**Hand-over after the visit to the racing league**

The league runs drone races for clubs and rents craft to pilots. It wants a ready-built five-inch FPV racing quadcopter, 3,000 a year. Its present craft lose heats to slow repairs.

**What they need**
- 300 g without the flight pack.
- 180 km/h on a straight. Their logs show rotors at up to 36,000 rpm and 18 N of lift at each motor. Full throttle comes in bursts of a few seconds.
- With propellers on and pack off, it must fit a case cell 310 mm square and 95 mm high.
- Electronics reached in under 10 seconds, without tools.
- A bent or broken arm changed in 10 minutes at the trackside, without soldering.
- Craft often land on their backs. The pilot must get going again from the goggles, without walking out.
- Camera angle adjustable from 30 to 50 degrees upward.
- Outdoor use from grass, -10 to 40 °C.

**What it must fit**
- Their six-cell packs: 22.2 V, 225 g, about 78 x 38 x 38 mm, XT60 plug.
- Their cameras: 14 mm wide, with an M2 thread in each side.
- Circuit boards on a 20 x 20 mm pattern with 4 mm holes. Their video transmitter is 32 x 28 x 5 mm.
- Spare motors with M3 threads on a 16 mm circle, and spare propellers for 5 mm shafts.

**Money**

They buy by the season and compare prices closely. We need to build it for about 240 euros, without pack. They would accept a plainer craft before a dearer one, but they will weigh the first samples.

The designer's answer:

## What the brief turns into

- Each arm carries 18 N upward at its motor.
- 36,000 rpm is 600 turns a second. At 180 km/h (50 m/s) the propeller must advance at least 83 mm a turn, so I aim near 97 mm.
- Crashes, more than flight loads, decide the frame. Arms must come off singly, with the electronics left in place.
- The pack must not lie in the way of the boards.

## Layout

| Choice | Taken | Alternative, and why it loses |
|---|---|---|
| Frame | four separate arms between two plates | A one-piece cross saves screws, but one bent arm scraps it and means stripping the craft |
| Frame material | 7075 sheet | Carbon laminate saves about 30 g, but costs several times as much by area |
| Pack | strapped underneath | On top, it must come off before anyone reaches a board |
| Cover | hinged at the nose, quarter-turn catch at the tail | Four screws need a tool and get lost in grass |
| Drive | propeller directly on the motor | A gear stage adds mass and wear at 36,000 rpm |

The cost aim decides the frame material. The aluminium deck also spreads the speed controller's heat.

The motors stand on a 210 mm diagonal, 148.5 mm apart along each side. With 129.5 mm propellers, neighbouring tip circles clear by 19 mm and the craft sweeps 278 mm square.

## Arms that come off alone

Beyond the plates the arm is 9 mm wide and 5 mm thick. The plate edge is about 66.5 mm from the motor axis.

- Stress: 18 x 66.5 / (9 x 5² / 6) = 32 MPa.
- Deflection: 18 x 66.5³ / (3 x 71,700 x 94) = 0.26 mm, or 69 N/mm.
- With 500 MPa yield, the arm starts to bend at about 280 N on the motor.

A 4 mm sheet would save about 11 g, but has half the stiffness and bends at 180 N. I keep 5 mm.

With about 44 g at its end, the arm resonates near 200 Hz. The rotor passes that at 12,000 rpm, so every rotor is balanced and the boards sit on silicone grommets.

One arm shape serves all four corners, turned over for the opposite hand. Two M3 screws hold it. Its root is forked round a stack screw and slides clear of it fore or aft, then outward, so the boards stay put. The roots also leave a 16.4 x 5 mm tunnel between the plates for the 15 mm battery strap.

## Turning a propeller at 36,000 rpm

The motor is a 2207 outrunner with a bought stator wound for 2,050 rpm/V.

| Question | Needed | Available |
|---|---|---|
| Speed | 36,000 rpm | 45,500 rpm unloaded at 22.2 V |
| Torque, burst | 0.19 N m | 4.66 mN m/A x 40 A = 0.19 N m |
| Torque, lasting | 0.11 N m | 24 A, in the propeller's wash; only 15 A, or 0.07 N m, with all four motors sharing the plug's 60 A |

Two 684 bearings sit in an aluminium base. The upper one locates the shaft. The lower inner ring slides, and an O-ring under it preloads both. The upper bearing is tight on both rings, so I specify C3 clearance.

Torque runs from the magnets through a steel ring and a spoked bell into the propeller, which an M5 nut clamps. Three M3 screws hold each motor; a fourth would fall outside the arm's edge.

## Getting inside, and getting off its back

The canopy turns on two shoulder screws low in the nose and opens 95 degrees, past its balance, so it stays open. The front blades must be turned aside first. A quarter turn of the tail catch frees it.

A fin on the ridge stands 38 mm above the shaft ends. On its back the craft therefore lies tilted, and reversed motors are meant to roll it over.

The camera hangs between two cheeks on its own M2 threads. Screw friction holds the angle, and stops end it at 25 and 55 degrees.

## Pieces at 3,000 a year

| Piece | Material | Process, and what it asks |
|---|---|---|
| Arms, two plates | 7075-T6 | routed sheet; radiused corners |
| Battery pad | EPDM | die cut; one thickness |
| Wire tubes | PC | extruded, sawn; constant section |
| Motor bases, bells | 7075-T6 | turned, then milled; bearing seats in one chucking |
| Flux rings | mild steel S235 | turned from tube |
| Shafts | stainless 420 | turned, hardened, ground |
| Propellers, two hands | PC | moulded; at least about 1 mm thick ahead of the trailing bevel |
| Canopy, fin | PA6 | moulded with slides; draft |
| Front and rear mounts | PA6-GF30 | moulded with slides |
| Twist catch | acetal | moulded, plain two-plate tool |
| Speed and flight controllers | FR4 | placed and reflowed |

Stators, magnets, bearings, camera, radio, video parts, plug and fasteners are bought.

## Current, heat and wires

Four motors draw 160 A at 40 A each, and still 96 A at their lasting 24 A, through a plug rated at 60 A. At 160 A its contacts make (160 / 60)² = 7 times their rated heat, so the flight controller, which reads the pack's current through the speed controller's harness, must be set to hold it to 60 A after a burst's few seconds. A 470 µF capacitor stands across the speed controller's supply.

I estimate 20 W of loss in that board at 24 A a motor. Two 10 x 14 mm pads, 3.4 mm thick at 6 W/mK, lead it into the deck: 0.0034 / (6 x 0.00028) = 2 K/W, or 40 K.

Three wires a motor run through a clear tube on the arm and arch over the arm screw under the canopy. The flight controller's three harness sockets have eight, six and four ways, so no lead fits the wrong one. Pulling the battery plug isolates the craft; there is no fuse or switch.

## Assembly and trackside work

1. Build rotors and motors. Press each rotor into its upper bearing before the lower bearing goes in.
2. Clamp the arms between the plates, with the front mount on top, from below.
3. Fit plug, rear mount and motors, and thread sleeves and wire tubes onto the motor wires.
4. Stack speed controller, flight controller and video transmitter, soldering motor wires and supply leads before the second board covers them.
5. Fit antenna, camera and canopy, then stick down the tubes and add pad and strap. Propellers go on last.

To change an arm, take off the pack, open the canopy, peel off the wire tube, take out three motor screws and two arm screws, and pull the arm out against the pinch of its stack screw. The wires stay soldered.

## Check against the brief

| Target | Verdict |
|---|---|
| 300 g without pack | **Missed**: my tally is about 335 g. Laminate alone would not close the gap. To ask the league: does it take 335 g, or pay for a laminate frame, with a new heat path for the speed controller and 5 g more out of the canopy? That only just reaches 300 g, before the heat path's own weight, so a sample must be weighed and dropped on its back before it is offered. |
| 180 km/h | To be tested; 97 mm x 600 turns/s = 58 m/s before slip, and less with the flatter blade that the lift calls for. Whether one pitch gives both 18 N and 83 mm a turn after slip is still to be worked out |
| 36,000 rpm, 18 N a motor | Lift **missed** on paper: the arm holds, as its 32 MPa, even tripled at a notch, stays below the sheet's fatigue strength of about 160 MPa, but I estimate only 17 N a motor standing still at 40 A. A flatter blade pitch that gives 18 N must be worked out, at some cost in top speed. Speed to be tested: 46 MPa in the propeller root at full speed against 62 MPa yield is a margin of only 1.35, and a thrown blade can injure, so before release the root must be thickened for the higher speed that a flatter blade reaches, and proven by overspeed runs behind a guard |
| Case cell 310 x 310 x 95 mm | Met: 278 x 278 x 81 mm |
| Inside in 10 s, no tools | To be timed; front blades aside, one quarter turn and a lift |
| Arm in 10 minutes, no soldering | No soldering: met. Time: to be tested, as the stack screw still clamps the plates on the arm's root |
| Off its back unaided | To be tested |
| Camera 30 to 50 degrees | Met: 25 to 55 |
| Outdoors, -10 to 40 °C | To be tested, the speed controller's heat first: 40 °C air and 40 K over the pads make 80 °C before the deck's own rise, which must be worked out. The boards also need a coating against wet grass, which the model lacks |
| Pack, camera, boards, motors, propellers | Met for camera (14 mm between cheeks, M2), boards (20 x 20 mm, 4 mm holes; transmitter 32 x 28 x 5 mm), motors (M3 on 16 mm) and propellers (5 mm shaft). Pack to be tested: the 220 mm strap suits its loop of about 162 mm, but a centred pack clears the mated plug by only about 0.3 mm, so the plug must move aft if packs run longer |
| 3,000 a year | Not shown: seven moulds carry the complex shapes, but the machine and assembly hours for 12,000 motors, with 168,000 glued magnets, must be worked out |
| 240 euros | Not costed. Aluminium sheet and the single arm shape serve it; bought parts, moulds and labour must be priced before release |

Weak spots, which stay open:

- The plug runs above its lasting rating in every burst, and bursts in quick succession can still overheat it beside the pack, so the limit must also count the heat of earlier bursts. The 60 A limit that follows a burst leaves each motor 15 A of its lasting 24 A, and 0.07 N m misses the 0.11 N m needed. To ask the league: is that enough between bursts, or can its packs take a larger plug?
- The propeller tips are thicker than ideal, which costs some efficiency; the new pitch must allow for it.
- The deck's tail has only about 5.5 mm of metal left beside the plug and its screws. It bends at about 1.8 N m if a pack tears away. The plug's pull must be worked out, and the tail widened if it bends first.

The model doesn't yet have the changes called for above: its propellers still have the steeper pitch and the unthickened root, its boards have no coating, and no 60 A limit is set.

design.py (build123d, millimetres) builds the pieces and their assembly, and ends with product, the parts list, where each made piece names the folder of its shop programs. Its other words: bodies: what moves as one, the first standing still; joins: how the copies of a body hold; joints: a tree, each at 0 in the pose drawn; after: joints that move first; holds_by: the pair that keeps a setting, or hand, or load; stops: copies that meet at the end of a range; followers: pushed along until they touch; cables: drawn only; order: each copy with the way it comes from, and how far; show: about six seconds of the product at work; in_place: wound, tied or threaded where it sits; limbs: a latch, tab or flap that bends as part of its piece; yearly: how many are made in a year; spec: the ratings, loads, sizes and flows of such a product; drives: what moves each axis; tools: tool points with their payload; balances: it walks, flies, swims or balances. Part 1 of 2:

FILE: design.py
"""Five-inch FPV racing quadcopter with a faceted, hinged canopy. The nose points to -y."""

import functools
from math import cos, hypot, radians, sin, sqrt, tan

from build123d import *


# ---- Frame
WHEELBASE = 210
MOTOR_R = WHEELBASE / 2
STRAP_T, PAD_T, BOTTOM_T, ARM_T, MIDDLE_T = 1, 3, 2, 5, 2
BOTTOM_Z = STRAP_T + PAD_T
ARM_Z = BOTTOM_Z + BOTTOM_T
ARM_TOP = ARM_Z + ARM_T
DECK = ARM_TOP + MIDDLE_T
M2_CLEAR, M3_CLEAR, PRESS_NUT_HOLE = 2.2, 3.2, 4.2
ARM_SCREW, LUG_SCREW = (24, 24), (15, 25)
STACK = 10  # half of the 20 x 20 board pattern
STRAP_W, WAIST = 15, (16.5, 8.2)  # the battery strap passes between the plates at their waist
MOTOR_PCD, SHAFT_RELIEF = 16, 7  # 16 mm M3 motor face
MOTOR_HOLES = (45, -45, -135)
INNER_R, OUTER_R = 1.2, 0.8  # routed corners
# The arm along its axis and across it; the crash prong and the root lug are on the plus side.
ARM_TIP = [(93.5, -4.5), (98, -9.2), (100.5, -9.2), (103, -6.6), (107, -6.6), (109.5, -9.2), (112, -9.2), (114.3, -7), (114.3, -4.7), (111.5, -2),
           (111.5, 2), (117, 7), (116.5, 9.3), (108.5, 9), (106, 6.8), (102.5, 6.5), (100, 4.5)]
ARM_LUG = [(37.2, 4.5), (28.3, 13.4), (21.7, 6.8)]
ARM_MITRE = [(7, 6.8), (5.9, 5.7), (17.6, -6)]  # the root ends at the waist and leaves the strap its tunnel
ARM_WINDOW = [(20.4, -3.2), (29.5, -3.2), (29.5, 1), (25, 4), (17.5, 4), (17.5, -0.3)]
ARM_FLANK = [(36, -6), (39, -4.5)]
FORK_W = 2.4  # slot round the stack screw
PLATE_LOBE = [WAIST, (29.3, 21), (29.3, 25.2), (25, 29.5), (10.5, 29.5)]
PLATE_NOTCH = [(10.5, 20), (3, 12.5)]
PLATE_TAIL = [(13.2, 29.5), (13.2, 43.6), (11.8, 45.2), (11.8, 47.5), (9.5, 50.5), (9.5, 54.5)]
PLATE_SLOT_R, PLATE_SLOT = 22, (10, 5.5)
PAD_LOBE = [(3.5, 14.5), (11.3, 21.5), (18, 21.5), (24, 15.5), (16, 7.5)]  # it ends short of the lug screw's head
PAD_SLOT_R, PAD_SLOT = 17.5, (13, 5.5)
LATTICE_R, LATTICE_SLOT = 6.5, (6, 3)
DECK_HOLE = 8  # under the capacitor's vent
TUBE_FROM, TUBE_L, TUBE_WALL = 41, 38, 0.8
TUBE_SECTION = [(4.5, 0), (4.5, 3.4), (3.5, 4.6), (-3.5, 4.6), (-4.5, 3.4), (-4.5, 0)]
SLEEVE_FROM, SLEEVE_L, SLEEVE_W, SLEEVE_H = 83, 11, 7.4, 3.6
WIRE_ARCH = [(36.5, DECK + 4.1), (31.5, DECK + 5.6)]  # along the arm, up: the motor's wires arch over the arm screw's end

# ---- 2207 motor; heights count from its mounting face
FOOT_D, FOOT_H, WAIST_D = 5.6, 4, 13
SHOULDER_D, POST_D, POST_TOP = 12, 10.6, 15.3
BEARING_ID, BEARING_OD, BEARING_W = 4, 9, 4  # 684 bearing
LAND_D, LOWER_BEARING = 7.8, 1.4
SEAT_D = BEARING_OD - 0.01  # N7
UPPER_JOURNAL, LOWER_JOURNAL = BEARING_ID + 0.005, BEARING_ID - 0.01  # k5 in the locating bearing; the lower ring slides, so that the O-ring preloads both
UPPER_BEARING = POST_TOP - BEARING_W
STATOR_D, STATOR_H, STATOR_Z, TEETH = 22, 7, 7, 12
YOKE_R, SHOE_R, TOOTH_W, END_TURN = 6.7, 10.2, 1.8, 1.6
POLES, AIR_GAP, MAGNET_ARC, GLUE = 14, 0.2, 21, 0.02
MAGNET_TOP, COMB_H, COMB_W = STATOR_Z + STATOR_H, 1.2, 0.8  # the bell's teeth space the magnets, and its rim stops them
RING_OD, RING_TOP_D, RING_ID = 27.9, 27.1, 25.8
RING_Z, RING_TAPER_Z, RING_TOP = 5.3, 12, 16.6
RIM_D, RIM_Z, LIP_D, LIP_Z = 25.4, 14.3, 24.2, 15.9  # the bell's seat in the ring
SHAFT_PRESS, RIM_PRESS, LEAD_IN = 0.03, 0.05, 0.3
BELL_UNDER, BELL_TOP, BELL_HUB_D = 16.5, 19.3, 13
BELL_RECESS = [(11.7, 15.4), (9.5, BELL_UNDER)]
SPOKE_PAIRS, SPOKE_W, SPOKE_SKEW, WINDOW_R, WINDOW_CORNER, WIDE_WINDOW = 5, 1.3, 20, (6.6, 11.5), 0.8, 32
SHAFT_D, SHAFT_Z, SHAFT_TOP, THREAD_Z = 5, 0.6, 32.2, 24.5  # M5 propeller shaft
COLLAR_D, STEP_D, STEP_H = 7.4, 5.4, 0.3  # the collar carries the bell, and its step bears on the inner ring alone
HOLLOW_D = 2.05  # tap drill of the end screw
END_SCREW_D, END_THREAD = 2.5, 5.5
O_RING_GAP = LOWER_BEARING - SHAFT_Z

# ---- 5.1 x 3.8 propeller
BLADES, HUB_D, HUB_H = 3, 13, 7
HUB_BORE, HUB_LAND = 5.02, 2.9  # the land is reamed, which takes the gate away, and is snug on the plain stem of the M5 shaft
HUB_CORES, HUB_CORE_PCD, HUB_CORE_D, HUB_CORE_DEPTH = 6, 9, 1.7, 4.8
CAMBER, TRAILING_T, BEVEL_FROM = 0.04, 0.3, 0.9
THINNEST = 1.02  # ahead of its trailing bevel the blade keeps the least wall that fills in polycarbonate
# radius, leading edge (across, up), trailing edge (across, up), thickness
BLADE = [(4.4, (3.6, 5.5), (-4.0, 1.3), 2), (9, (4.7, 5.7), (-5.9, 0.9), 1.9), (19, (5.7, 5.8), (-7.4, 0.4), 1.55), (34, (5.3, 5.6), (-6.6, 0.9), 1.25), (49, (4.0, 5.0), (-5.5, 2.0), 1.1),
         (59, (2.5, 4.5), (-4.9, 2.6), 1.1), (63.3, (-0.3, 3.9), (-4.7, 2.85), 1.1), (64.6, (-2.4, 3.4), (-4.6, 2.9), 1.1)]
# Toward the hub the blade swells into an oval root, which is filleted into it; rows as in BLADE
ROOT = [(4, (4.4, 5.3), (-4.4, 1.3), 2.7), (11, (4.8, 5.7), (-6.3, 0.8), 1.6)]
ROOT_TRAILING_T, ROOT_FILLET = (1.4, 0.4), 0.8
# name, heading of the arm, spin seen from above (1 anticlockwise), heading of the first blade
ROTORS = [("rear left", 45, -1, 4), ("rear right", 135, 1, 230), ("front right", 225, -1, -17), ("front left", 315, 1, 185.5)]

# ---- Canopy: convex blocks, each a point inside and its facets by three corners, mirrored across the middle
WALL, DRAFT, SHUT_OFF = 1.3, 1, 4
ROOF = ((0, 0, 43), (0, 20, 43), (17, 0, 36))
FLANK = ((17, 0, 36), (17, 20, 36), (18, 0, 13))
CHEEK = ((11.2, -12.5, 38), (11.9, -33, 24.5), (22, -13, 27))
NOSE_SIDE = ((11.5, -30, 38.5), (11.5, -20, 38.5), (12.5, -30, 9))
CAMERA_WINDOW = ((0, -33.7, 46), (5, -33.7, 46), (0, -49, 28.5))
TAIL_SIDE = ((10, 30, 38), (10, 50, 38), (10.5, 30, 13))
TAIL_END = ((0, 53.6, 37), (5, 53.6, 37), (0, 53.9, 13))
TAIL_SLOPE = ((0, 43.8, 48.2), (5, 43.8, 48.2), (0, 54, 37))
SPOUT_END = ((43.3, 0, 18), (43.3, 5, 18), (43.7, 0, 13))
HIDDEN_FRONT = ((0, 16, 40), (5, 16, 40), (0, 15, 10))
HIDDEN_REAR = ((0, 14, 40), (5, 14, 40), (0, 15, 10))
HIDDEN_ROOT = ((6, 0, 40), (6, 5, 40), (5, 0, 10))
OPEN_FACETS = (CAMERA_WINDOW, SPOUT_END)
BODY_BLOCKS = {
    "nose": ((0, -35, 25), [CAMERA_WINDOW, NOSE_SIDE, HIDDEN_REAR,
                            ((0, -33.7, 46), (11.2, -31.5, 38.5), (10.8, -23, 38)), ((8, -38, 41.3), (11.2, -31.5, 38.5), (11.8, -41, 26.5)),
                            ((0, -49.3, 28.5), (0, -55.1, 9.5), (11.2, -50.5, 9.5)), ((11.2, -50.5, 9.5), (12.5, -47.8, 9.5), (11.7, -42, 27)),
                            ((10.8, -23, 38), (0, -19.5, 44.7), (3.5, -17, 41.6))]),
    "neck": ((0, -10, 25), [ROOF, NOSE_SIDE, HIDDEN_REAR, ((0, -26, 40), (5, -26, 40), (0, -27, 10))]),
    "body": ((0, 5, 20), [ROOF, FLANK, CHEEK, ((11.9, -33, 24.5), (17.9, -27.7, 22.5), (12.3, -33.4, 13)), ((16.8, 26.5, 36.3), (10, 32, 38.6), (17.5, 28.8, 23.5))]),
    "pod": ((0, 0, 20), [CHEEK, HIDDEN_REAR, ((17.3, 0, 29), (17.3, 5, 29), (21.5, 0, 27.4)), ((21.5, 0, 27.4), (21.5, 5, 27.4), (22.2, 0, 13)), ((0, -15, 40), (5, -15, 40), (0, -16, 10))]),
    "ramp": ((0, 15, 20), [((17, 8.5, 36), (0, 8.5, 36), (17, 28, 24)), ((17, 8.5, 36), (19, 19, 29.5), (19.6, 19, 13)), ((0, 9, 40), (5, 9, 40), (0, 8, 10)), ((0, 27, 40), (5, 27, 40), (0, 28, 10))]),
    "hump": ((0, 38, 25), [TAIL_SIDE, TAIL_END, TAIL_SLOPE, HIDDEN_FRONT,
                           ((0, 20.6, 43), (0, 35.8, 55), (10.1, 26.5, 38.7)), ((10.1, 26.8, 38.5), (8, 38.5, 51), (9.9, 39, 38)),
                           ((0, 35.8, 55), (5, 35.8, 55), (0, 43.8, 48.2)), ((8.2, 43.6, 48), (10.3, 40.4, 27.5), (5.6, 49.5, 42))]),
    "tail": ((0, 45, 20), [TAIL_SIDE, TAIL_END, HIDDEN_FRONT, ((10, 45, 27.7), (10, 53, 27.7), (4, 50, 32.3))]),
    "step": ((0, 45, 15), [TAIL_END, HIDDEN_FRONT, ((13.6, 45, 23), (13.6, 50, 23), (10, 45, 23.6)), ((13.6, 45, 23), (13.6, 50, 23), (13.9, 45, 10)), ((13.6, 51.8, 23), (10.3, 53.7, 23), (13.8, 52, 10))]),
    "skirt": ((0, 30, 15), [FLANK, HIDDEN_FRONT, ((17.5, 30, 21), (17.5, 38, 21), (10.4, 35, 23.8)), ((17.6, 38.2, 21), (13.2, 42.8, 22.8), (17.8, 38.4, 14)), ((0, 46, 40), (5, 46, 40), (0, 47, 10))]),
}
# These stand over each arm: along it, across it, up.
ARM_BLOCKS = {
    "wing": ((15, 0, 20), [HIDDEN_ROOT, ((21.3, 0, 27.3), (21.3, 5, 27.3), (10, 0, 27.8)), ((21.3, 0, 27.3), (21.3, 5, 27.3), (25.2, 0, 25.9)), ((25.2, 0, 25.9), (25.2, 5, 25.9), (29, 0, 20)),
                           ((29, 0, 20), (29, 5, 20), (29.5, 0, 13)), ((21.3, 9, 27.3), (29, 8.2, 20), (21.3, 9.5, 13))]),
    "shoulder": ((25, 0, 15), [HIDDEN_ROOT, SPOUT_END, ((26, 0, 25.7), (26, 5, 25.7), (33, 0, 24)), ((33, 0, 24), (33, 5, 24), (43.3, 0, 14.5)), ((30, 4.9, 24.5), (40, 4.9, 24.5), (30, 7, 13))]),
    "spout": ((35, 0, 15), [HIDDEN_ROOT, SPOUT_END, ((38, 0, 19.2), (38, 5, 19.2), (43.3, 0, 18.2)), ((30, 4.7, 18.5), (40, 4.7, 18.5), (30, 6.9, 13))]),
}
NOSE_RIB = ((0, -48, 22), [((0, -50.2, 28.3), (0, -53.3, 19), (1.5, -49.7, 28.3)), ((1.5, -49, 28), (1.5, -52, 28), (1.8, -52, 19)), CAMERA_WINDOW,
                           ((0, -53.2, 19), (2, -52.3, 19), (0, -53.3, 15)), ((0, -46, 30), (5, -46, 30), (0, -46, 10))])
WINDOW_OUTLINE = [(1.3, -47.9), (7.8, -44.3), (8.3, -37.8), (0, -33.4)]  # seen from above
TAIL_PANEL, PANEL_DEPTH = [(3.6, 44.2), (3.6, 49), (1.2, 51.4), (-1.2, 51.4), (-3.6, 49), (-3.6, 44.2)], 0.3
PIVOT_Y, PIVOT_Z, PIVOT_D, PIVOT_PLAY = -44, 11.5, 4, 0.3
NOSE_RIM = [(-62, 9.5), (-48, 9.5), (-46, 7.7), (-42, 7.7), (-39, 11), (-34, DECK)]
NOSE_NOTCH = [(0, 9.3), (8.9, 12.8), (11, 9.3)]
INLET_W, INLET_Y, INLET_Z = 40, (-34, -18), 20
SKIRT_W, SKIRT_Y, SKIRT_Z, TAIL_RIM_X, TAIL_RIM_Z = 40, (21, 45.4), 15.2, 10.4, 10.4
WING_LIP, WING_LIP_H = [(19.2, 8.7), (24, 8.7), (29.2, 13.9), (26.8, 16.3)], 1.8  # each wing hangs over the deck's edge
CANOPY_SWING = 95  # past its balance, so that it stays open

# ---- Fin
FIN_Z, FIN_ROOT_T, FIN_TIP_T, FIN_WEB, FIN_BOSS_T = 41.4, 7.4, 3, 1.2, 4.2
FIN_OUTLINE = [(-18.6, FIN_Z), (-19, 45), (9, 81), (11.3, 81.3), (6.9, 71.2), (7.8, 71.2), (-1, 53), (4.6, 43.2), (4.2, FIN_Z)]
FIN_POCKETS = [[(-16.8, 45), (-7.4, 57.2), (-4.6, 55.2), (-6.2, 52.2)], [(-6.5, 58.5), (3.2, 71), (4.8, 70), (-3.7, 56.5)], [(4.3, 72.4), (8.6, 78), (5.7, 71.6)],
               [(-16.4, 42.7), (-10.2, 47), (-10.2, 42.7)], [(-5.8, 42.7), (-5.8, 50), (-4.6, 50.8), (-1.9, 42.7)]]
FIN_TRUSS = [(-16.8, 42.6), (-4.5, 51.1), (-1.7, 42.6)]
FIN_STRUT_PANEL, FIN_STRUT_T = [(-0.8, 43.2), (-3.2, 50.6), (-1.3, 51.5), (2.7, 44.5), (2.7, 43.2)], 5
FIN_CHANNELS, FIN_CHANNEL_DEPTH, FIN_RIM = [(46.4, 57.3), (58.5, 77)], 0.9, 1  # up the leading edge, either side of a cross bar
FIN_SCREWS, FIN_FLOOR, FIN_PILOT, PILOT_D, TAPPING_CLEAR = (-8, 0.5), 1.8, 5.4, 1.7, 2.4

# ---- Twist catch; its origin is on the canopy's tail face
CATCH_Y, CATCH_Z, CATCH_TURN = 53.7, 27, 90
CATCH_SHANK, CATCH_REACH, CATCH_FLATS, CATCH_FLATS_FROM, CATCH_PLAY = 5, 6.8, 2.1, 3.3, 0.3
CLIP_GROOVE, CLIP_T, CLIP_PLAY = 4, 0.7, 0.05  # DIN 6799 size 4; it lies on the inside of the wall and on the far side of its groove
CATCH_CORD, CATCH_GAP, CATCH_COLLAR, CATCH_COLLAR_T = 1.5, 1.15, 8.4, 1  # the O-ring under the collar is squeezed by 0.35
CROSS_L, CROSS_H, CROSS_TO = 12.6, 5.6, 4.5
LEAF_Y, LEAF_T, LEAF_TIP, LEAF_SLIT = 3.15, 1.1, -9, 1  # the detent's spring, under the lower wing
WING_T, WING = 3, [(LEAF_Y, LEAF_TIP), (LEAF_Y + LEAF_T, LEAF_TIP), (LEAF_Y + LEAF_T, -CROSS_H / 2), (LEAF_Y + LEAF_T + LEAF_SLIT, -CROSS_H / 2), (LEAF_Y + LEAF_T + LEAF_SLIT, -6.5),
                   (6.3, -6.5), (6.8, -3), (6.8, 6.8), (LEAF_Y, 6.8)]
THUMB_W, THUMB = 6.4, [(CATCH_GAP, 4.6), (6, 4.6), (6, 6.6), (5, 7.6), (CATCH_GAP, 7.6)]
CATCH_STOP, CATCH_STOP_H, CATCH_STOP_RELIEF = 3.4, 2.5, 1.2
DETENT_DROP, DETENT_D, DETENT_FLAT, DETENT_LIFT, DETENT_RAMP = 8, 2.4, 0.6, 0.4, 35  # the post that the leaf rides over to leave the locked place

# ---- Camera and front mount
CAMERA_Y, CAMERA_Z, CAMERA_TILT, TILT_RANGE = -33.5, 30.3, 50, (25, 55)
CAMERA_W, CAMERA_BACK, CAMERA_FRONT, LENS_D, LENS_FROM, LENS_TO, LENS_DOME = 14, 8, 3.5, 12, 6.5, 10.8, 2  # 14 mm nano camera
CAMERA_THREAD, CAMERA_SCREW_L = 4, 5
CHEEK_T, SHELF_T, SHELF_Y, LEDGE_X = 1.6, 1.6, (-40.1, -28.5), 5.6
CHEEK_OUTLINE = [(-24.5, DECK), (-30, 31.5), (-32, 33.8), (-35, 33.8), (-40.5, 26), (-44, 14.5), (-44, DECK)]
MOUNT_LEG = [(7.2, -32.5), (12, -32.5), (16.5, -27.5), (14, -22), (7.2, -24.5)]
LEG_T, BOSS_D, BOSS_H, INSERT_D, INSERT_L = 3.6, 7.2, 5, 4, 4
LUG_D, LUG_X, LUG_CHAMFER = 7, (5, 10.7), 0.6
HEEL_X, HEEL_Y, HEEL_Z, HEEL_TIP_Y = (5.3, 8.4), (-46, -38), 3.6, -41
RECEIVER, RECEIVER_Y = (10, 10, 1), -34.5

# ---- Tail: XT60 plug and rear mount
PLUG_Y, PLUG_W, PLUG_T, PLUG_PITCH, PLUG_SCREW_X = 43.4, 15.6, 8.1, 7.2, 10  # XT60
PLUG_Z, PLUG_TOP, PLUG_EAR_T, PLUG_PLAY = 7, 20.5, 2, 0.3
SLEEVE_WALL, REAR_BOSS_D, PLUG_PILOT = 1.6, 4.4, 6.2
GUIDE_Z, GUIDE_W, GUIDE_H = 19.3, 1, 2  # a cone on each boss leads the canopy in as it shuts
EYE_OUTLINE = [(6.2, PLUG_TOP - 1), (5.4, CATCH_Z + 1), (3.8, CATCH_Z + 3.6)]
EYE_SLOT = [(1.8, CATCH_Z), (1.85, CATCH_Z + 3), (2.45, CATCH_Z + 4)]  # with a lead-in
CAPACITOR_D, CAPACITOR_H, CAPACITOR_Y, CRADLE_H = 10, 16, 28.3, 5
CAN_D = CAPACITOR_D + 0.5  # the standard 10 x 16 can at its largest, over the sleeve
ANTENNA_Y, ANTENNA_STEM, ANTENNA_Z, ANTENNA_POST_D, ANTENNA_POST_TOP = 36.3, 3.5, 16, 6, 24

# ---- Boards on the 20 x 20 pattern
BOARD_T, BOARD_HOLE, BOARD_CORNER = 1.6, 4, 2
ESC_W, ESC_Y = 35, (-19.5, 21.5)
FC_W = 30
VTX_W, VTX_L, VTX_H = 28, 32, 5
GROMMET_D, GROMMET_FLANGE, STACK_NUT_H, SPACING_NUT_H, LOCK_NUT_H, STACK_SCREW_L = 5.6, 1.8, 1.6, 1, 2.8, 32
GROMMET_H = BOARD_T + 2 * GROMMET_FLANGE
# A thin nut on each screw holds each controller down, and keeps the next board clear of its parts.
GROMMET_Z = [DECK + STACK_NUT_H + k * (GROMMET_H + SPACING_NUT_H) for k in range(3)]
SPACING_NUT_Z = [z + GROMMET_H for z in GROMMET_Z[:2]]
ESC_Z, FC_Z, VTX_Z = (z + GROMMET_FLANGE for z in GROMMET_Z)
THERMAL_PAD = (10, 14)  # under the bridges on each side, squeezed between board and deck
PHASE_PAD_X, PHASE_PAD_Y = 15.6, (2.2, 6.4, 15.6)
BATTERY_PAD, BATTERY_HOLE, CAPACITOR_PAD = (6.8, 18.2), 3.6, (2.5, 20)
SOCKET_PITCH, SOCKET_MIDDLE, RECEIVER_SOCKET_X = 1, 1.5, -3  # JST SH
CAMERA_SOCKET_Y, COAX_SOCKET = 2.5 - VTX_L / 2, (5, VTX_L / 2 - 2.5)

LOW = (Align.CENTER, Align.CENTER, Align.MIN)
HIGH = (Align.CENTER, Align.CENTER, Align.MAX)
QUARTERS = [(1, 1), (-1, 1), (-1, -1), (1, -1)]


def four(x, y):
    return [(sx * x, sy * y) for sx, sy in QUARTERS]


def polar(r, angle):
    return r * cos(radians(angle)), r * sin(radians(angle))


def both_sides(half):
    """A closed outline from its +x half."""
    return half + [(-x, y) for x, y in reversed(half) if x]


def rounded(points, outer=OUTER_R, inner=INNER_R):
    """A face through anticlockwise corners, with a radius at each outer and each inner one."""
    turns = [(b, (b[0] - a[0]) * (c[1] - b[1]) - (b[1] - a[1]) * (c[0] - b[0])) for a, b, c in zip(points[-1:] + points, points, points[1:] + points[:1])]
    with BuildSketch() as sketch:
        Polygon(*points, align=None)
        for radius, corners in ((outer, [b for b, turn in turns if turn > 0]), (inner, [b for b, turn in turns if turn < 0])):
            if corners:
                fillet([v for v in sketch.vertices() if any(hypot(v.X - x, v.Y - y) < 1e-6 for x, y in corners)], radius)
    return sketch.sketch


def drafted(points, plane, height, draft=DRAFT):
    """A prism on that outline which narrows by its draft, with sharp corners."""
    foot = Wire.make_polygon([(*p, 0) for p in points])
    way = 1 if Face(foot).normal_at().Z > 0 else -1
    top = []
    for a, b, c in zip(points[-1:] + points, points, points[1:] + points[:1]):
        m, n = (Vector(p[1] - q[1], q[0] - p[0]).normalized() * way for p, q in ((a, b), (b, c)))
        top.append(Vector(*b, height) + (m + n) * (abs(height) * tan(radians(draft)) / (1 + m.dot(n))))
    low = [Vector(*p) for p in points]
    sides = [Face(Wire.make_polygon([low[k - 1], low[k], top[k], top[k - 1]])) for k in range(len(points))]
    return plane * Solid(Shell([Face(foot), Face(Wire.make_polygon(top)), *sides])).fix()


def turned(profile):
    """A solid of revolution about z from (radius, height) corners."""
    with BuildPart() as part:
        with BuildSketch(Plane.XZ):
            Polygon(*profile, align=None)
        revolve(axis=Axis.Z)
    return part.part


def pin(d, height, plane, draft=DRAFT):
    """A round boss or core pin that narrows by its draft."""
    return Solid.make_cone(d / 2, d / 2 - height * tan(radians(draft)), height, plane)


def level(z, x=0, y=0):
    return Plane(origin=(x, y, z))


def box_outline(width, y):
    return both_sides([(width / 2, y[0]), (width / 2, y[1])])



def make_arm():
    with BuildPart() as arm:
        with BuildSketch():
            add(rounded(ARM_TIP + ARM_LUG + ARM_MITRE + ARM_FLANK))
            add(rounded(ARM_WINDOW, INNER_R), mode=Mode.SUBTRACT)
            with Locations(Pos(STACK * sqrt(2), 0) * Rot(0, 0, 45)):
                SlotCenterPoint((-FORK_W, 0), (0, 0), FORK_W, mode=Mode.SUBTRACT)
        extrude(amount=ARM_T)
        with Locations(*arm_holes()):
            Hole(M3_CLEAR / 2)
        with Locations((MOTOR_R, 0)):
            Hole(SHAFT_RELIEF / 2)
    return arm.part


def arm_holes():
    root = [((x + y) / sqrt(2), (y - x) / sqrt(2)) for x, y in (ARM_SCREW, LUG_SCREW)]
    return root + [(MOTOR_R + x, y) for x, y in (polar(MOTOR_PCD / 2, a) for a in MOTOR_HOLES)]


def fore(points):
    return [(x, -y) for x, y in reversed(points)]


def lattice():
    with BuildSketch() as slots:
        with PolarLocations(LATTICE_R, 4, 45):
            SlotOverall(*LATTICE_SLOT, rotation=90)
    return slots.sketch


def lobe_slots():
    with BuildSketch() as slots:
        with PolarLocations(PLATE_SLOT_R, 4, 45):
            SlotOverall(*PLATE_SLOT)
    return slots.sketch


def make_bottom_plate():
    with BuildPart() as plate:
        with BuildSketch():
            add(rounded(both_sides(fore(PLATE_LOBE + PLATE_NOTCH) + PLATE_LOBE + PLATE_NOTCH), 2))
            add([lattice(), lobe_slots()], mode=Mode.SUBTRACT)
        extrude(amount=BOTTOM_T)
        with Locations(*four(*ARM_SCREW), *four(*LUG_SCREW)):
            Hole(M3_CLEAR / 2)
        with Locations(*four(STACK, STACK)):
            Hole(M2_CLEAR / 2)
    return plate.part


def press_nut_places():
    return four(*ARM_SCREW) + four(*LUG_SCREW)[:2]


def make_middle_plate():
    with BuildPart() as plate:
        with BuildSketch():
            add(rounded(both_sides(fore(PLATE_LOBE + PLATE_NOTCH) + PLATE_LOBE[:-1] + PLATE_TAIL), 2))
            add(lobe_slots(), mode=Mode.SUBTRACT)
            with Locations((0, CAPACITOR_Y)):
                Circle(DECK_HOLE / 2, mode=Mode.SUBTRACT)
            with Locations((0, PLUG_Y)):
                RectangleRounded(PLUG_W + PLUG_PLAY, PLUG_T + PLUG_PLAY, INNER_R, mode=Mode.SUBTRACT)
        extrude(amount=MIDDLE_T)
        with Locations(*press_nut_places()):
            Hole(PRESS_NUT_HOLE / 2)
        with Locations(*four(*LUG_SCREW)[2:]):
            Hole(M3_CLEAR / 2)
        with Locations(*four(STACK, STACK)):
            Hole(M2_CLEAR / 2)
        with Locations((PLUG_SCREW_X, PLUG_Y), (-PLUG_SCREW_X, PLUG_Y)):
            Hole(TAPPING_CLEAR / 2)
    return plate.part


def make_battery_pad():
    with BuildPart() as pad:
        with BuildSketch():
            add(rounded(both_sides(fore(PAD_LOBE[::-1]) + PAD_LOBE[::-1])))
            with PolarLocations(PAD_SLOT_R, 4, 45):
                SlotOverall(*PAD_SLOT, mode=Mode.SUBTRACT)
            add(lattice(), mode=Mode.SUBTRACT)
        extrude(amount=PAD_T)
    return pad.part


def make_battery_strap():
    width, height = 2 * WAIST[0], PAD_T + BOTTOM_T
    with BuildPart() as strap:
        with BuildSketch(Plane.XZ):
            with Locations((0, STRAP_T + height / 2)):
                RectangleRounded(width + 2 * STRAP_T, height + 2 * STRAP_T, STRAP_T)
                Rectangle(width, height, mode=Mode.SUBTRACT)
        extrude(amount=STRAP_W / 2, both=True)
    return strap.part


def make_wire_tube():
    with BuildPart() as tube:
        with BuildSketch(Plane.YZ):
            outer = add(rounded(TUBE_SECTION, 1))
            offset(outer, -TUBE_WALL, mode=Mode.SUBTRACT)
        extrude(amount=TUBE_L)
    return tube.part


def make_lead_sleeve():
    with BuildPart() as sleeve:
        with BuildSketch(Plane.YZ):
            with Locations((0, SLEEVE_H / 2)):
                RectangleRounded(SLEEVE_W, SLEEVE_H, 0.9)
                RectangleRounded(SLEEVE_W - 1.2, SLEEVE_H - 1.2, 0.4, mode=Mode.SUBTRACT)
        extrude(amount=SLEEVE_L)
    return sleeve.part


# ======== Motor

def base_outline():
    with BuildSketch() as outline:
        Circle(WAIST_D / 2)
        with PolarLocations(MOTOR_PCD / 2, 4, 45):
            Circle(FOOT_D / 2)
        fillet([v for v in outline.vertices() if abs(hypot(v.X, v.Y) - WAIST_D / 2) < 0.01 and abs(v.Y) > 0.01], 1.7)
    return outline.sketch


def make_motor_base():
    seat, land = SEAT_D / 2, LAND_D / 2
    with BuildPart() as base:
        extrude(base_outline(), FOOT_H)
        add(turned([(0, 0), (SHOULDER_D / 2, 0), (SHOULDER_D / 2, STATOR_Z), (POST_D / 2, STATOR_Z), (POST_D / 2, POST_TOP - LEAD_IN), (POST_D / 2 - LEAD_IN, POST_TOP), (0, POST_TOP)]))
        add(turned([(0, 0), (seat + LEAD_IN, 0), (seat, LEAD_IN), (seat, LOWER_BEARING + BEARING_W), (land, LOWER_BEARING + BEARING_W), (land, UPPER_BEARING),
                    (seat, UPPER_BEARING), (seat, POST_TOP - 0.2), (seat + 0.2, POST_TOP), (0, POST_TOP)]), mode=Mode.SUBTRACT)
        with PolarLocations(MOTOR_PCD / 2, 4, 45):
            Hole(3 / 2)  # M3
    return base.part


def bell_windows():
    """Each pair of spokes forks from the hub round a narrow window, and a wide one lies between two pairs."""
    with BuildSketch() as windows:
        Circle(WINDOW_R[1])
        Circle(WINDOW_R[0], mode=Mode.SUBTRACT)
        for side in (1, -1):
            with PolarLocations(WINDOW_R[1], SPOKE_PAIRS, side * WIDE_WINDOW / 2):
                Rectangle(2 * WINDOW_R[0], SPOKE_W, rotation=-side * SPOKE_SKEW, mode=Mode.SUBTRACT)
        fillet(windows.vertices(), WINDOW_CORNER)
    return windows.sketch


def bell_outside():
    rim, neck = (RIM_D + RIM_PRESS) / 2, LIP_D / 2 - 0.1
    return [(BELL_HUB_D / 2, BELL_TOP), (neck, RING_TOP), (neck, LIP_Z), (rim - 0.2, LIP_Z), (rim, LIP_Z - 0.2), (rim, MAGNET_TOP - COMB_H)]


def make_bell():
    bore = SHAFT_D / 2
    with BuildPart() as bell:
        add(turned([(bore, BELL_TOP), *bell_outside(), (BELL_RECESS[0][0], MAGNET_TOP - COMB_H), *BELL_RECESS, (bore + LEAD_IN, BELL_UNDER), (bore, BELL_UNDER + LEAD_IN)]))
        extrude(bell_windows(), BELL_TOP, dir=(0, 0, 1), mode=Mode.SUBTRACT)
        with BuildSketch(level(MAGNET_TOP)):
            Circle(RING_OD / 2)
            with PolarLocations(RIM_D / 2, POLES, 180 / POLES):
                Rectangle(4, COMB_W, mode=Mode.SUBTRACT)
        extrude(amount=-COMB_H, mode=Mode.SUBTRACT)
    return bell.part


def make_flux_ring():
    with BuildPart() as ring:
        add(turned([(RING_ID / 2, RING_Z), (RING_OD / 2 - LEAD_IN, RING_Z), (RING_OD / 2, RING_Z + LEAD_IN), (RING_OD / 2, RING_TAPER_Z), (RING_TOP_D / 2, RING_TOP - 0.5), (RING_TOP_D / 2 - 0.5, RING_TOP),
                    (LIP_D / 2, RING_TOP), (LIP_D / 2, LIP_Z), (RIM_D / 2, LIP_Z), (RIM_D / 2, RIM_Z + 0.2), (RING_ID / 2, RIM_Z)]))
    return ring.part


def make_motor_shaft():
    lower, upper, seat, stem = LOWER_JOURNAL / 2, UPPER_JOURNAL / 2, (SHAFT_D + SHAFT_PRESS) / 2, SHAFT_D / 2
    with BuildPart() as shaft:
        add(turned([(0, SHAFT_Z), (lower - 0.2, SHAFT_Z), (lower, SHAFT_Z + 0.2), (lower, UPPER_BEARING - LEAD_IN), (upper, UPPER_BEARING), (upper, POST_TOP),
                    (STEP_D / 2, POST_TOP), (STEP_D / 2, POST_TOP + STEP_H), (COLLAR_D / 2, POST_TOP + STEP_H), (COLLAR_D / 2, BELL_UNDER), (seat, BELL_UNDER),
                    (seat, BELL_TOP - LEAD_IN), (stem, BELL_TOP), (stem, SHAFT_TOP - 0.5), (stem - 0.5, SHAFT_TOP), (0, SHAFT_TOP)]))
        Hole(HOLLOW_D / 2)
        with Locations((0, 0, SHAFT_Z)):
            Cylinder(END_SCREW_D / 2, END_THREAD, align=LOW, mode=Mode.SUBTRACT)
    return shaft.part


def make_stator_core():
    with BuildPart() as core:
        with BuildSketch(level(STATOR_Z)):
            Circle(STATOR_D / 2)
            Circle(SHOE_R, mode=Mode.SUBTRACT)
            with PolarLocations(SHOE_R, TEETH, 180 / TEETH):
                Rectangle(3, 1.4, mode=Mode.SUBTRACT)
            with PolarLocations((YOKE_R + SHOE_R) / 2, TEETH):
                Rectangle(SHOE_R - YOKE_R + 0.6, TOOTH_W)
            Circle(YOKE_R)
            Circle(POST_D / 2 + GLUE, mode=Mode.SUBTRACT)
        extrude(amount=STATOR_H)
    return core.part


def make_stator_winding():
    with BuildPart() as coil:
        for r, width in ((YOKE_R + 0.2, 3.4), (SHOE_R - 0.4, 4.8)):
            with BuildSketch(Plane.YZ.offset(r)):
                with Locations((0, STATOR_Z + STATOR_H / 2)):
                    RectangleRounded(width, STATOR_H + 2 * END_TURN, END_TURN - 0.2)
        loft(ruled=True)
        with Locations((0, 0, STATOR_Z)):
            Box(STATOR_D, TOOTH_W, STATOR_H, align=LOW, mode=Mode.SUBTRACT)
    with BuildPart() as winding:
        with PolarLocations(0, TEETH):
            add(coil.part)
        add(turned([(6.3, STATOR_Z - 1.2), (7.3, STATOR_Z - 1.2), (7.3, STATOR_Z - 0.4), (6.3, STATOR_Z - 0.4)]))  # crossover wires
    return winding.part


def make_magnet():
    with BuildPart() as magnet:
        with BuildSketch(Plane.XZ.rotated((0, 0, -MAGNET_ARC / 2))):
            with Locations((STATOR_D / 2 + AIR_GAP, STATOR_Z)):
                Rectangle((RING_ID - STATOR_D) / 2 - AIR_GAP - GLUE, STATOR_H, align=Align.MIN)
        revolve(axis=Axis.Z, revolution_arc=MAGNET_ARC)
    return magnet.part


def make_ring(bore, outside, height):
    with BuildPart() as ring:
        Cylinder(outside / 2, height, align=LOW)
        Hole(bore / 2)
    return ring.part


def make_bearing_inner():
    return make_ring(BEARING_ID, 5.6, BEARING_W)


def make_bearing_outer():
    with BuildPart() as ring:
        add(make_ring(5.8, BEARING_OD, BEARING_W))
        for z in (0, BEARING_W - 0.3):
            with Locations((0, 0, z)):
                Cylinder(3.8, 0.3, align=LOW, mode=Mode.SUBTRACT)
    return ring.part


def make_o_ring(bore, cord=1):
    with BuildPart() as ring:
        Torus((bore + cord) / 2, cord / 2)
    return ring.part


# ======== Propellers

def camber_point(row, s, lift=0.0):
    """The point at share s of the chord from the leading edge, that far above the camber line."""
    r, leading, trailing, _ = row
    a, b = Vector(r, *leading), Vector(r, *trailing)
    up = Vector(0, b.Z - a.Z, a.Y - b.Y)
    return a + (b - a) * s + up * (4 * CAMBER * s * (1 - s)) + up.normalized() * lift


def aerofoil(row):
    thick = row[3]
    stations = [(BEVEL_FROM, THINNEST), (0.6, 0.65 * thick + 0.35 * THINNEST), (0.3, thick), (0.12, 0.92 * thick), (0.03, 0.56 * thick)]
    upper, lower = ([camber_point(row, s, side * t / 2) for s, t in stations] for side in (1, -1))
    steps = [0, 2.9, 5.8, 7.6, 8.6, 9.25]
    skin = Edge.make_spline([*upper, camber_point(row, 0), *lower[::-1]], parameters=steps + [2 * steps[-1] - t for t in steps[-2::-1]])
    bevel = Wire.make_polygon([lower[0], camber_point(row, 1, -TRAILING_T / 2), camber_point(row, 1, TRAILING_T / 2), upper[0]], close=False)
    return Face(Wire([skin, *bevel.edges()]))


def root_section(row, tail):
    """An aerofoil whose trailing edge is round, and that thick."""
    thick = row[3]
    stations = [(0.95, tail), (0.8, 0.3 * thick + 0.7 * tail + 0.25), (0.6, 0.7 * thick + 0.3 * tail), (0.3, thick), (0.12, 0.9 * thick), (0.03, 0.54 * thick)]
    upper, lower = ([camber_point(row, s, side * t / 2) for s, t in stations] for side in (1, -1))
    return Face(Wire([Edge.make_spline([*upper[2:], camber_point(row, 0), *lower[::-1], camber_point(row, 1), *upper[:2]], periodic=True)]))


def hub_bore():
    bore, land_z = HUB_BORE / 2, HUB_H - HUB_LAND
    mouth = bore + (land_z - LEAD_IN) * tan(radians(0.6))
    return turned([(0, 0), (mouth + LEAD_IN, 0), (mouth, LEAD_IN), (bore, land_z), (bore, HUB_H), (0, HUB_H)])


@functools.cache
def make_propeller_ccw():
    with BuildPart() as blade:
        loft([aerofoil(row) for row in BLADE])
    with BuildPart() as root:
        loft([root_section(row, tail) for row, tail in zip(ROOT, ROOT_TRAILING_T)])
    with BuildPart() as propeller:
        add(pin(HUB_D, HUB_H, Plane.XY.rotated((0, 0, 180 / BLADES)), 0.7))
        with PolarLocations(0, BLADES):
            add(root.part)
        hub = propeller.faces().filter_by(GeomType.CONE)[0]
        fillet([edge for joint in hub.inner_wires() for edge in joint.edges()], ROOT_FILLET)
        with PolarLocations(0, BLADES):
            add(blade.part)
        add(hub_bore(), mode=Mode.SUBTRACT)
        with PolarLocations(HUB_CORE_PCD / 2, HUB_CORES, 30):
            add(pin(HUB_CORE_D, HUB_CORE_DEPTH, Plane.XY), mode=Mode.SUBTRACT)
    return propeller.part


def make_propeller_cw():
    with BuildPart() as propeller:
        add(make_propeller_ccw().mirror(Plane.XZ))
    return propeller.part


# ======== Canopy

def facet_plane(corners, inside):
    a, b, c = map(Vector, corners)
    normal = (b - a).cross(c - a)
    return Plane(a, z_dir=normal if normal.dot(a - Vector(inside)) > 0 else -normal)


def block(inside, facets, across, wall=0.0):
    """A convex block. With a wall it is the room inside, which breaks through the open facets."""
    flip = (-1, 1, 1) if across == "x" else (1, -1, 1)
    with BuildPart() as solid:
        with Locations((0, 0, -wall)):
            Box(140, 140, 90, align=LOW)
        for corners in facets:
            plane = facet_plane(corners, inside)
            twin = facet_plane([[k * v for k, v in zip(flip, p)] for p in corners], inside)
            for side in [plane] + [twin] * ((plane.z_dir - twin.z_dir).length > 1e-6):
                split(bisect_by=side.offset(0.4 * wall if corners in OPEN_FACETS else -wall), keep=Keep.BOTTOM)
    return solid.part


def fin_seat(wall=0.0):
    """The flat that is let into the ridge for the fin."""
    ends = (FIN_OUTLINE[0][0] - 0.7 - wall, FIN_OUTLINE[-1][0] + 0.7 + wall)
    return drafted(box_outline(FIN_ROOT_T + 0.4 + 2 * wall, ends), level(FIN_Z - FIN_FLOOR if wall else FIN_Z), 6, -SHUT_OFF)


@functools.cache
def canopy_form(wall=0.0):
    with BuildPart() as form:
        for inside, facets in BODY_BLOCKS.values():
            add(block(inside, facets, "x", wall))
        for inside, facets in ARM_BLOCKS.values():
            with PolarLocations(0, 4, 45):
                add(block(inside, facets, "y", wall))
        add(fin_seat(wall), mode=Mode.SUBTRACT)
        if wall:
            window = drafted(both_sides(WINDOW_OUTLINE), level(22), 27, 3)
            add(window.split(facet_plane(CAMERA_WINDOW, (0, 0, 0)).offset(0.4 * wall), Keep.BOTTOM))
        else:
            add(block(*NOSE_RIB, "x"))
            panel = drafted(TAIL_PANEL, level(36), 14, -DRAFT)
            add(panel.split(facet_plane(TAIL_SLOPE, (0, 0, 0)).offset(-PANEL_DEPTH), Keep.TOP), mode=Mode.SUBTRACT)
    return form.part


@functools.cache
def under_rim():
    """All that lies below the canopy's rim."""
    with BuildPart() as under:
        with BuildSketch(Plane.YZ):
            Polygon((-75, -10), (-75, NOSE_RIM[0][1]), *NOSE_RIM[1:], (75, DECK), (75, -10), align=None)
        extrude(amount=55, both=True)
        with BuildSketch(Plane.XZ.offset(-NOSE_RIM[1][0] + 0.8)):
            Polygon(*both_sides(NOSE_NOTCH + [(NOSE_NOTCH[-1][0], 5)]), align=None)
        extrude(amount=12)
        add(drafted(box_outline(INLET_W, INLET_Y), level(DECK), INLET_Z - DECK, SHUT_OFF))
        add(drafted(box_outline(SKIRT_W, SKIRT_Y), level(DECK), SKIRT_Z - DECK, SHUT_OFF))
        for side in (1, -1):
            ear = [(side * x, y) for x, y in ((TAIL_RIM_X, SKIRT_Y[1]), (18, SKIRT_Y[1]), (18, 58), (TAIL_RIM_X, 58))]
            add(drafted(ear, level(DECK), TAIL_RIM_Z - DECK, SHUT_OFF), mode=Mode.SUBTRACT)
        for sx, sy in QUARTERS:
            add(drafted([(sx * x, sy * y) for x, y in WING_LIP], level(DECK), -WING_LIP_H, SHUT_OFF), mode=Mode.SUBTRACT)
    return under.part


TAIL_FACE = Plane((0, CATCH_Y - 0.3, CATCH_Z), x_dir=(1, 0, 0), z_dir=(0, 1, 0))  # just inside the wall


def catch_stop():
    """The block on the tail face against which the catch ends its quarter turn."""
    near, far = CROSS_H / 2, CROSS_H / 2 + CATCH_STOP
    return drafted([(near + CATCH_STOP_RELIEF, near), (far, near), (far, far), (near, far), (near, near + CATCH_STOP_RELIEF)], TAIL_FACE, CATCH_STOP_H + 0.3, DRAFT / 2)


def detent_post():
    """The post beside the locked catch's leaf; the leaf's edge just touches its cone."""
    run, post, crest = 1 / tan(radians(DETENT_RAMP)), DETENT_D / 2, CATCH_Y + LEAF_Y + DETENT_LIFT - TAIL_FACE.origin.Y
    flat = DETENT_FLAT / 2
    profile = [(0, 0), (post + crest * tan(radians(DRAFT)), 0), (post, crest - (post - flat) / run), (flat, crest), (0, crest)]
    return TAIL_FACE * Pos(WING_T / 2 + DETENT_LIFT * run + flat, DETENT_DROP) * turned(profile)


def pivot_bore(side):
    return Solid.make_cylinder((PIVOT_D + PIVOT_PLAY) / 2, 10, Plane((side * LUG_X[0], PIVOT_Y, PIVOT_Z), z_dir=(side, 0, 0)))


def catch_bore():
    return Solid.make_cylinder((CATCH_SHANK + CATCH_PLAY) / 2, 6, Plane((0, CATCH_Y - 3, CATCH_Z), z_dir=(0, 1, 0)))

@functools.cache
def make_canopy():
    outside, room, under = canopy_form(), canopy_form(WALL), under_rim()
    with BuildPart() as canopy:
        add(outside)
        add(room, mode=Mode.SUBTRACT)
        add(under, mode=Mode.SUBTRACT)
        add([catch_stop(), detent_post()])
        add([pivot_bore(1), pivot_bore(-1), catch_bore()], mode=Mode.SUBTRACT)
        with Locations(*[(0, y, FIN_Z) for y in FIN_SCREWS]):
            Hole(TAPPING_CLEAR / 2, 2 * FIN_FLOOR)
    return canopy.part


def fin_pilots():
    return [pin(PILOT_D, FIN_PILOT, level(FIN_Z, 0, y), DRAFT / 2) for y in FIN_SCREWS]


FIN_TOP = max(z for _, z in FIN_OUTLINE)


def fin_channel(low, high):
    """A groove in the leading edge between two heights, and the room in front of it."""
    (y0, z0), (y1, z1), flare = *FIN_OUTLINE[1:3], tan(radians(SHUT_OFF))
    foot, head = (Vector((FIN_ROOT_T + (FIN_TIP_T - FIN_ROOT_T) * (z - FIN_Z) / (FIN_TOP - FIN_Z)) / 2 - FIN_RIM, y0 + (y1 - y0) * (z - z0) / (z1 - z0) + FIN_CHANNEL_DEPTH, z) for z in (low, high))
    across = Vector(-1, 0, 0)
    facets = [(foot, head, foot + across), (foot, head, foot + (flare, -1, 0)), (foot, foot + across, foot + (0, -1, -flare)), (head, head + across, head + (0, -1, flare))]
    return block((0, y0 - 1, (low + high) / 2), [tuple(map(tuple, corners)) for corners in facets], "x")


def make_fin():
    outline = [(FIN_OUTLINE[0][0], FIN_Z - 1), *FIN_OUTLINE[1:-1], (FIN_OUTLINE[-1][0], FIN_Z - 1)]
    with BuildPart() as fin:
        add(drafted(outline, Plane.YZ, FIN_ROOT_T / 2, 3))
        split(bisect_by=level(FIN_Z))
        split(bisect_by=facet_plane(((FIN_ROOT_T / 2, 0, FIN_Z), (FIN_ROOT_T / 2, 5, FIN_Z), (FIN_TIP_T / 2, 0, FIN_TOP)), (0, 0, FIN_Z)), keep=Keep.BOTTOM)
        split(bisect_by=facet_plane(((3.7, 0.5, FIN_Z), (3.7, 2.2, 52), (2.2, 4.6, FIN_Z)), (0, -5, FIN_Z)), keep=Keep.BOTTOM)
        add(drafted(FIN_TRUSS, Plane.YZ.offset(FIN_BOSS_T / 2), 3, -2), mode=Mode.SUBTRACT)
        for pocket in FIN_POCKETS:
            add(drafted(pocket, Plane.YZ.offset(FIN_WEB / 2), 4, -DRAFT), mode=Mode.SUBTRACT)
        add(drafted(FIN_STRUT_PANEL, Plane.YZ.offset(FIN_STRUT_T / 2), 2, -SHUT_OFF), mode=Mode.SUBTRACT)
        mirror(about=Plane.YZ)
        add([*fin_pilots(), *(fin_channel(*span) for span in FIN_CHANNELS)], mode=Mode.SUBTRACT)
    return fin.part


def make_twist_catch():
    cross = [(CATCH_GAP + 0.2, -CROSS_H / 2), (CROSS_TO, -CROSS_H / 2), (CROSS_TO, CROSS_H / 2), (CATCH_GAP + 0.2, CROSS_H / 2)]
    shank, groove = CATCH_SHANK / 2, CLIP_GROOVE / 2
    with BuildPart() as catch:
        for outline, width in ((cross, CROSS_L), (WING, WING_T), (THUMB, THUMB_W)):
            add(drafted(outline, Plane.YZ, width / 2, DRAFT / 2 if outline is cross else DRAFT))
        mirror(about=Plane.YZ)
        with BuildSketch():
            Polygon((0, -CATCH_REACH), (shank - LEAD_IN, -CATCH_REACH), (shank, LEAD_IN - CATCH_REACH), (shank, -WALL - CLIP_T), (groove, -WALL - CLIP_T), (groove, CLIP_PLAY - WALL),
                    (shank, CLIP_PLAY - WALL), (shank, CATCH_GAP), (CATCH_COLLAR / 2, CATCH_GAP), (CATCH_COLLAR / 2, CATCH_GAP + CATCH_COLLAR_T), (0, CATCH_GAP + CATCH_COLLAR_T), align=None)
        revolve(axis=Axis.Y)
        with Locations(*[(0, -CATCH_FLATS_FROM - 2, side * (CATCH_FLATS / 2 + 1)) for side in (1, -1)]):
            Box(CATCH_SHANK + 1, 4, 2, mode=Mode.SUBTRACT)
    return catch.part


# ======== Mounts

def on_camera(forward, up, tilt):
    """Where a point of the camera lies (y, z) at that tilt."""
    c, s = cos(radians(tilt)), sin(radians(tilt))
    return CAMERA_Y - forward * c + up * s, CAMERA_Z + forward * s + up * c


def camera_bore(side):
    return Solid.make_cylinder(M2_CLEAR / 2, 10, Plane((side * (CAMERA_W / 2 - 0.5), CAMERA_Y, CAMERA_Z), z_dir=(side, 0, 0)))


def insert_bore(side):
    return Solid.make_cylinder(INSERT_D / 2, 10, Plane((side * (LUG_X[0] - 0.5), PIVOT_Y, PIVOT_Z), z_dir=(side, 0, 0)))


def heel():
    """The stop under each pivot lug, on which the lip of the open canopy's nose lies flat."""
    (left, right), (front, back), swung = HEEL_X, HEEL_Y, Pos(0, PIVOT_Y, PIVOT_Z) * Rot(CANOPY_SWING, 0, 0)
    lip = [(swung * Pos(x, y, z - PIVOT_Z)).position for (x, z), y in ((NOSE_NOTCH[0], 0), (NOSE_NOTCH[1], 0), (NOSE_NOTCH[0], -LUG_D))]
    inside = (right, HEEL_TIP_Y, PIVOT_Z)
    with BuildPart() as stop:
        add(drafted([(left, front), (right, front), (right, back), (left, back)], level(PIVOT_Z), HEEL_Z - PIVOT_Z))
        for corners in (lip, ((left, back, PIVOT_Z), (right, back, PIVOT_Z), (left, HEEL_TIP_Y, HEEL_Z))):
            split(bisect_by=facet_plane(corners, inside), keep=Keep.BOTTOM)
    return stop.part


def make_front_mount():
    lean = tan(radians(DRAFT / 2))
    inner = CAMERA_W / 2 - (CAMERA_Z - DECK) * lean
    outer = CAMERA_W / 2 + CHEEK_T + (CAMERA_Z - DECK) * lean
    belly, (low, high) = -CAMERA_W / 2, TILT_RANGE
    # The camera's end stops: a saddle under its belly and a post behind its back.
    saddle = [on_camera(3.4, belly, low), on_camera(2.1, belly, low), on_camera(-2.3, belly, high), on_camera(-5, belly, high)]
    post = [on_camera(-CAMERA_BACK, belly, low), on_camera(-CAMERA_BACK, -4, low), on_camera(-CAMERA_BACK - 1.2, -4.3, low)]
    with BuildPart() as cheek:
        with BuildSketch(Plane.YZ.offset(inner)):
            Polygon(*CHEEK_OUTLINE, align=None)
        extrude(amount=outer - inner)
        split(bisect_by=Plane((inner, 0, DECK), z_dir=(1, 0, -lean)))
        split(bisect_by=Plane((outer, 0, DECK), z_dir=(-1, 0, -lean)))
    with BuildPart() as ledge:
        with BuildSketch(Plane.YZ.offset(LEDGE_X)):
            for top in (saddle, post):
                Polygon((top[0][0] - 0.3, DECK), *top, (top[-1][0] + 0.3, DECK), align=None)
        extrude(amount=CAMERA_W / 2 + 0.5 - LEDGE_X)
        split(bisect_by=Plane((LEDGE_X, 0, DECK), z_dir=(1, 0, -2 * lean)))
    with BuildPart() as mount:
        add([cheek.part, ledge.part])
        add(drafted([(0, SHELF_Y[0]), (inner + 1, SHELF_Y[0]), (inner + 1, SHELF_Y[1]), (0, SHELF_Y[1])], level(DECK), SHELF_T, 0))
        add(drafted(MOUNT_LEG, level(DECK), LEG_T))
        foot = level(DECK, LUG_SCREW[0], -LUG_SCREW[1])
        add(pin(BOSS_D, BOSS_H, foot))
        lug = turned([(0, LUG_X[0]), (LUG_D / 2, LUG_X[0]), (LUG_D / 2, LUG_X[1] - LUG_CHAMFER), (LUG_D / 2 - LUG_CHAMFER, LUG_X[1]), (0, LUG_X[1])])
        add(Plane((0, PIVOT_Y, PIVOT_Z), z_dir=(1, 0, 0)) * lug)
        rib = LUG_X[1] - LUG_CHAMFER
        add(drafted([(HEEL_X[0], PIVOT_Y), (rib, PIVOT_Y), (rib, HEEL_Y[1]), (HEEL_X[0], HEEL_Y[1])], level(PIVOT_Z), DECK - PIVOT_Z, 0))
        add(drafted([(inner + 1, PIVOT_Y), (rib, PIVOT_Y), (rib, MOUNT_LEG[0][1] + 3), (inner + 1, MOUNT_LEG[0][1] + 3)], level(DECK), BOSS_H))
        add(heel())
        add([Solid.make_cylinder(INSERT_D / 2, INSERT_L, foot), Solid.make_cylinder(M3_CLEAR / 2, BOSS_H, foot), camera_bore(1), insert_bore(1)], mode=Mode.SUBTRACT)
        mirror(about=Plane.YZ)
    return mount.part


EYE_Y = (PLUG_Y + (PLUG_T + PLUG_PLAY) / 2, PLUG_Y + (PLUG_T + PLUG_PLAY) / 2 + SLEEVE_WALL)


def eye_bore():
    return Solid.make_cylinder((CATCH_SHANK + CATCH_PLAY) / 2, 10, Plane((0, EYE_Y[0] - 0.5, CATCH_Z), z_dir=(0, 1, 0)))


def rear_pilots():
    return [pin(PILOT_D, PLUG_PILOT, level(DECK, x, PLUG_Y), DRAFT / 2) for x in (PLUG_SCREW_X, -PLUG_SCREW_X)]


def make_rear_mount():
    width, depth, height = PLUG_W + PLUG_PLAY, PLUG_T + PLUG_PLAY, PLUG_TOP - DECK
    with BuildPart() as eye:
        with BuildSketch(Plane.XZ.offset(-EYE_Y[1])):
            Polygon(*both_sides(EYE_OUTLINE), align=None)
            Polygon(*both_sides(EYE_SLOT), align=None, mode=Mode.SUBTRACT)
        extrude(amount=SLEEVE_WALL, dir=(0, -1, 0))
        for y, inward in zip(EYE_Y, (1, -1)):
            split(bisect_by=Plane((0, y, PLUG_TOP), z_dir=(0, inward, -tan(radians(0.6 * DRAFT)))))
    with BuildPart() as mount:
        with BuildSketch(level(DECK, 0, PLUG_Y)):
            RectangleRounded(width + 2 * SLEEVE_WALL + 0.2, depth + 2 * SLEEVE_WALL + 0.2, 2.5)
        extrude(amount=height, taper=DRAFT / 2)
        neck = REAR_BOSS_D / 2 - (GUIDE_Z - DECK) * tan(radians(DRAFT / 2))
        with Locations((PLUG_SCREW_X, PLUG_Y), (-PLUG_SCREW_X, PLUG_Y)):
            add(turned([(0, DECK), (REAR_BOSS_D / 2, DECK), (neck, GUIDE_Z), (neck - GUIDE_W, GUIDE_Z + GUIDE_H), (0, GUIDE_Z + GUIDE_H)]))
        add(pin(CAPACITOR_D + 2.6, CRADLE_H, level(DECK, 0, CAPACITOR_Y)))
        add(pin(ANTENNA_POST_D, ANTENNA_POST_TOP - DECK, level(DECK, 0, ANTENNA_Y), DRAFT / 2))
        add(eye.part)
        with BuildSketch(level(DECK, 0, PLUG_Y)):
            RectangleRounded(width - 0.15, depth - 0.15, INNER_R)
        extrude(amount=height, taper=-DRAFT / 2, mode=Mode.SUBTRACT)
        add(pin(CAN_D + 0.1, ANTENNA_POST_TOP - DECK, level(DECK, 0, CAPACITOR_Y), -DRAFT / 2), mode=Mode.SUBTRACT)
        add(pin(ANTENNA_STEM + 0.1, ANTENNA_POST_TOP - ANTENNA_Z, level(ANTENNA_Z, 0, ANTENNA_Y), -DRAFT / 2), mode=Mode.SUBTRACT)
        add(pin(ANTENNA_STEM - 0.5, ANTENNA_Z - DECK - 1.2, level(DECK, 0, ANTENNA_Y)), mode=Mode.SUBTRACT)
        add([eye_bore(), *rear_pilots()], mode=Mode.SUBTRACT)
    return mount.part


# ======== Boards and bought electrics

def make_board(width, y):
    with BuildPart() as board:
        with BuildSketch():
            with Locations((0, sum(y) / 2)):
                RectangleRounded(width, y[1] - y[0], BOARD_CORNER)
        extrude(amount=BOARD_T)
        with Locations(*four(STACK, STACK)):
            Hole(BOARD_HOLE / 2)
    return board.part


def make_speed_controller():
    with BuildPart() as board:
        add(make_board(ESC_W, ESC_Y))
        with Locations(*four(*BATTERY_PAD)[:2]):
            Hole(BATTERY_HOLE / 2)
    return board.part


def make_flight_controller():
    return make_board(FC_W, (-FC_W / 2, FC_W / 2))


def make_video_transmitter():
    with BuildPart() as vtx:
        add(make_board(VTX_W, (-VTX_L / 2, VTX_L / 2)))
        with Locations((0, 0, BOARD_T)):
            Box(13, 20, VTX_H - BOARD_T - 0.6, align=LOW)  # shielding can
            Box(24, 12, VTX_H - BOARD_T - 0.6, align=LOW)
        with Locations((0, CAMERA_SOCKET_Y, BOARD_T)):
            Box(11, 3, 1.2, align=LOW)  # camera socket
        with Locations((*COAX_SOCKET, BOARD_T)):
            Cylinder(1, 1.3, align=LOW)  # U.FL socket
    return vtx.part


def make_grommet():
    flange, neck = GROMMET_D / 2, BOARD_HOLE / 2
    return turned([(1.05, 0), (flange, 0), (flange, GROMMET_FLANGE), (neck, GROMMET_FLANGE), (neck, GROMMET_FLANGE + BOARD_T), (flange, GROMMET_FLANGE + BOARD_T), (flange, GROMMET_H), (1.05, GROMMET_H)])


def make_thermal_pad():
    with BuildPart() as pad:
        Box(*THERMAL_PAD, ESC_Z - DECK, align=LOW)
    return pad.part


def make_camera():
    """It looks along z, and tilts about x."""
    with BuildPart() as camera:
        with BuildSketch(level(-CAMERA_BACK)):
            RectangleRounded(CAMERA_W - 0.5, CAMERA_W, 0.6)
        extrude(amount=CAMERA_BACK + CAMERA_FRONT)
        Cylinder(2.2, CAMERA_W, rotation=(0, 90, 0))
        r = LENS_D / 2
        add(turned([(0, CAMERA_FRONT), (4.5, CAMERA_FRONT), (4.5, LENS_FROM - 1), (r, LENS_FROM), (r, LENS_TO - 0.5), (r - 0.5, LENS_TO), (0, LENS_TO)]))
        with Locations(*[(side * CAMERA_W / 2, 0, 0) for side in (1, -1)]):
            Cylinder(1, 2 * CAMERA_THREAD, rotation=(0, 90, 0), mode=Mode.SUBTRACT)  # M2
    return camera.part


def make_lens_glass():
    r = LENS_D / 2 - 0.7
    with BuildPart() as glass:
        with BuildSketch(Plane.XZ):
            with BuildLine():
                Polyline((0, LENS_TO + LENS_DOME), (0, LENS_TO), (r, LENS_TO))
                TangentArc((0, LENS_TO + LENS_DOME), (r, LENS_TO), tangent=(1, 0))
            make_face()
        revolve(axis=Axis.Z)
    return glass.part


def make_receiver():
    with BuildPart() as receiver:
        Box(*RECEIVER, align=LOW)
        with Locations((0, 1.5, RECEIVER[2])):
            Box(5, 5, 1, align=LOW)
        with Locations((0, -3.7, RECEIVER[2])):
            Box(7, 2, 1.3, align=LOW)  # ceramic antenna
    return receiver.part
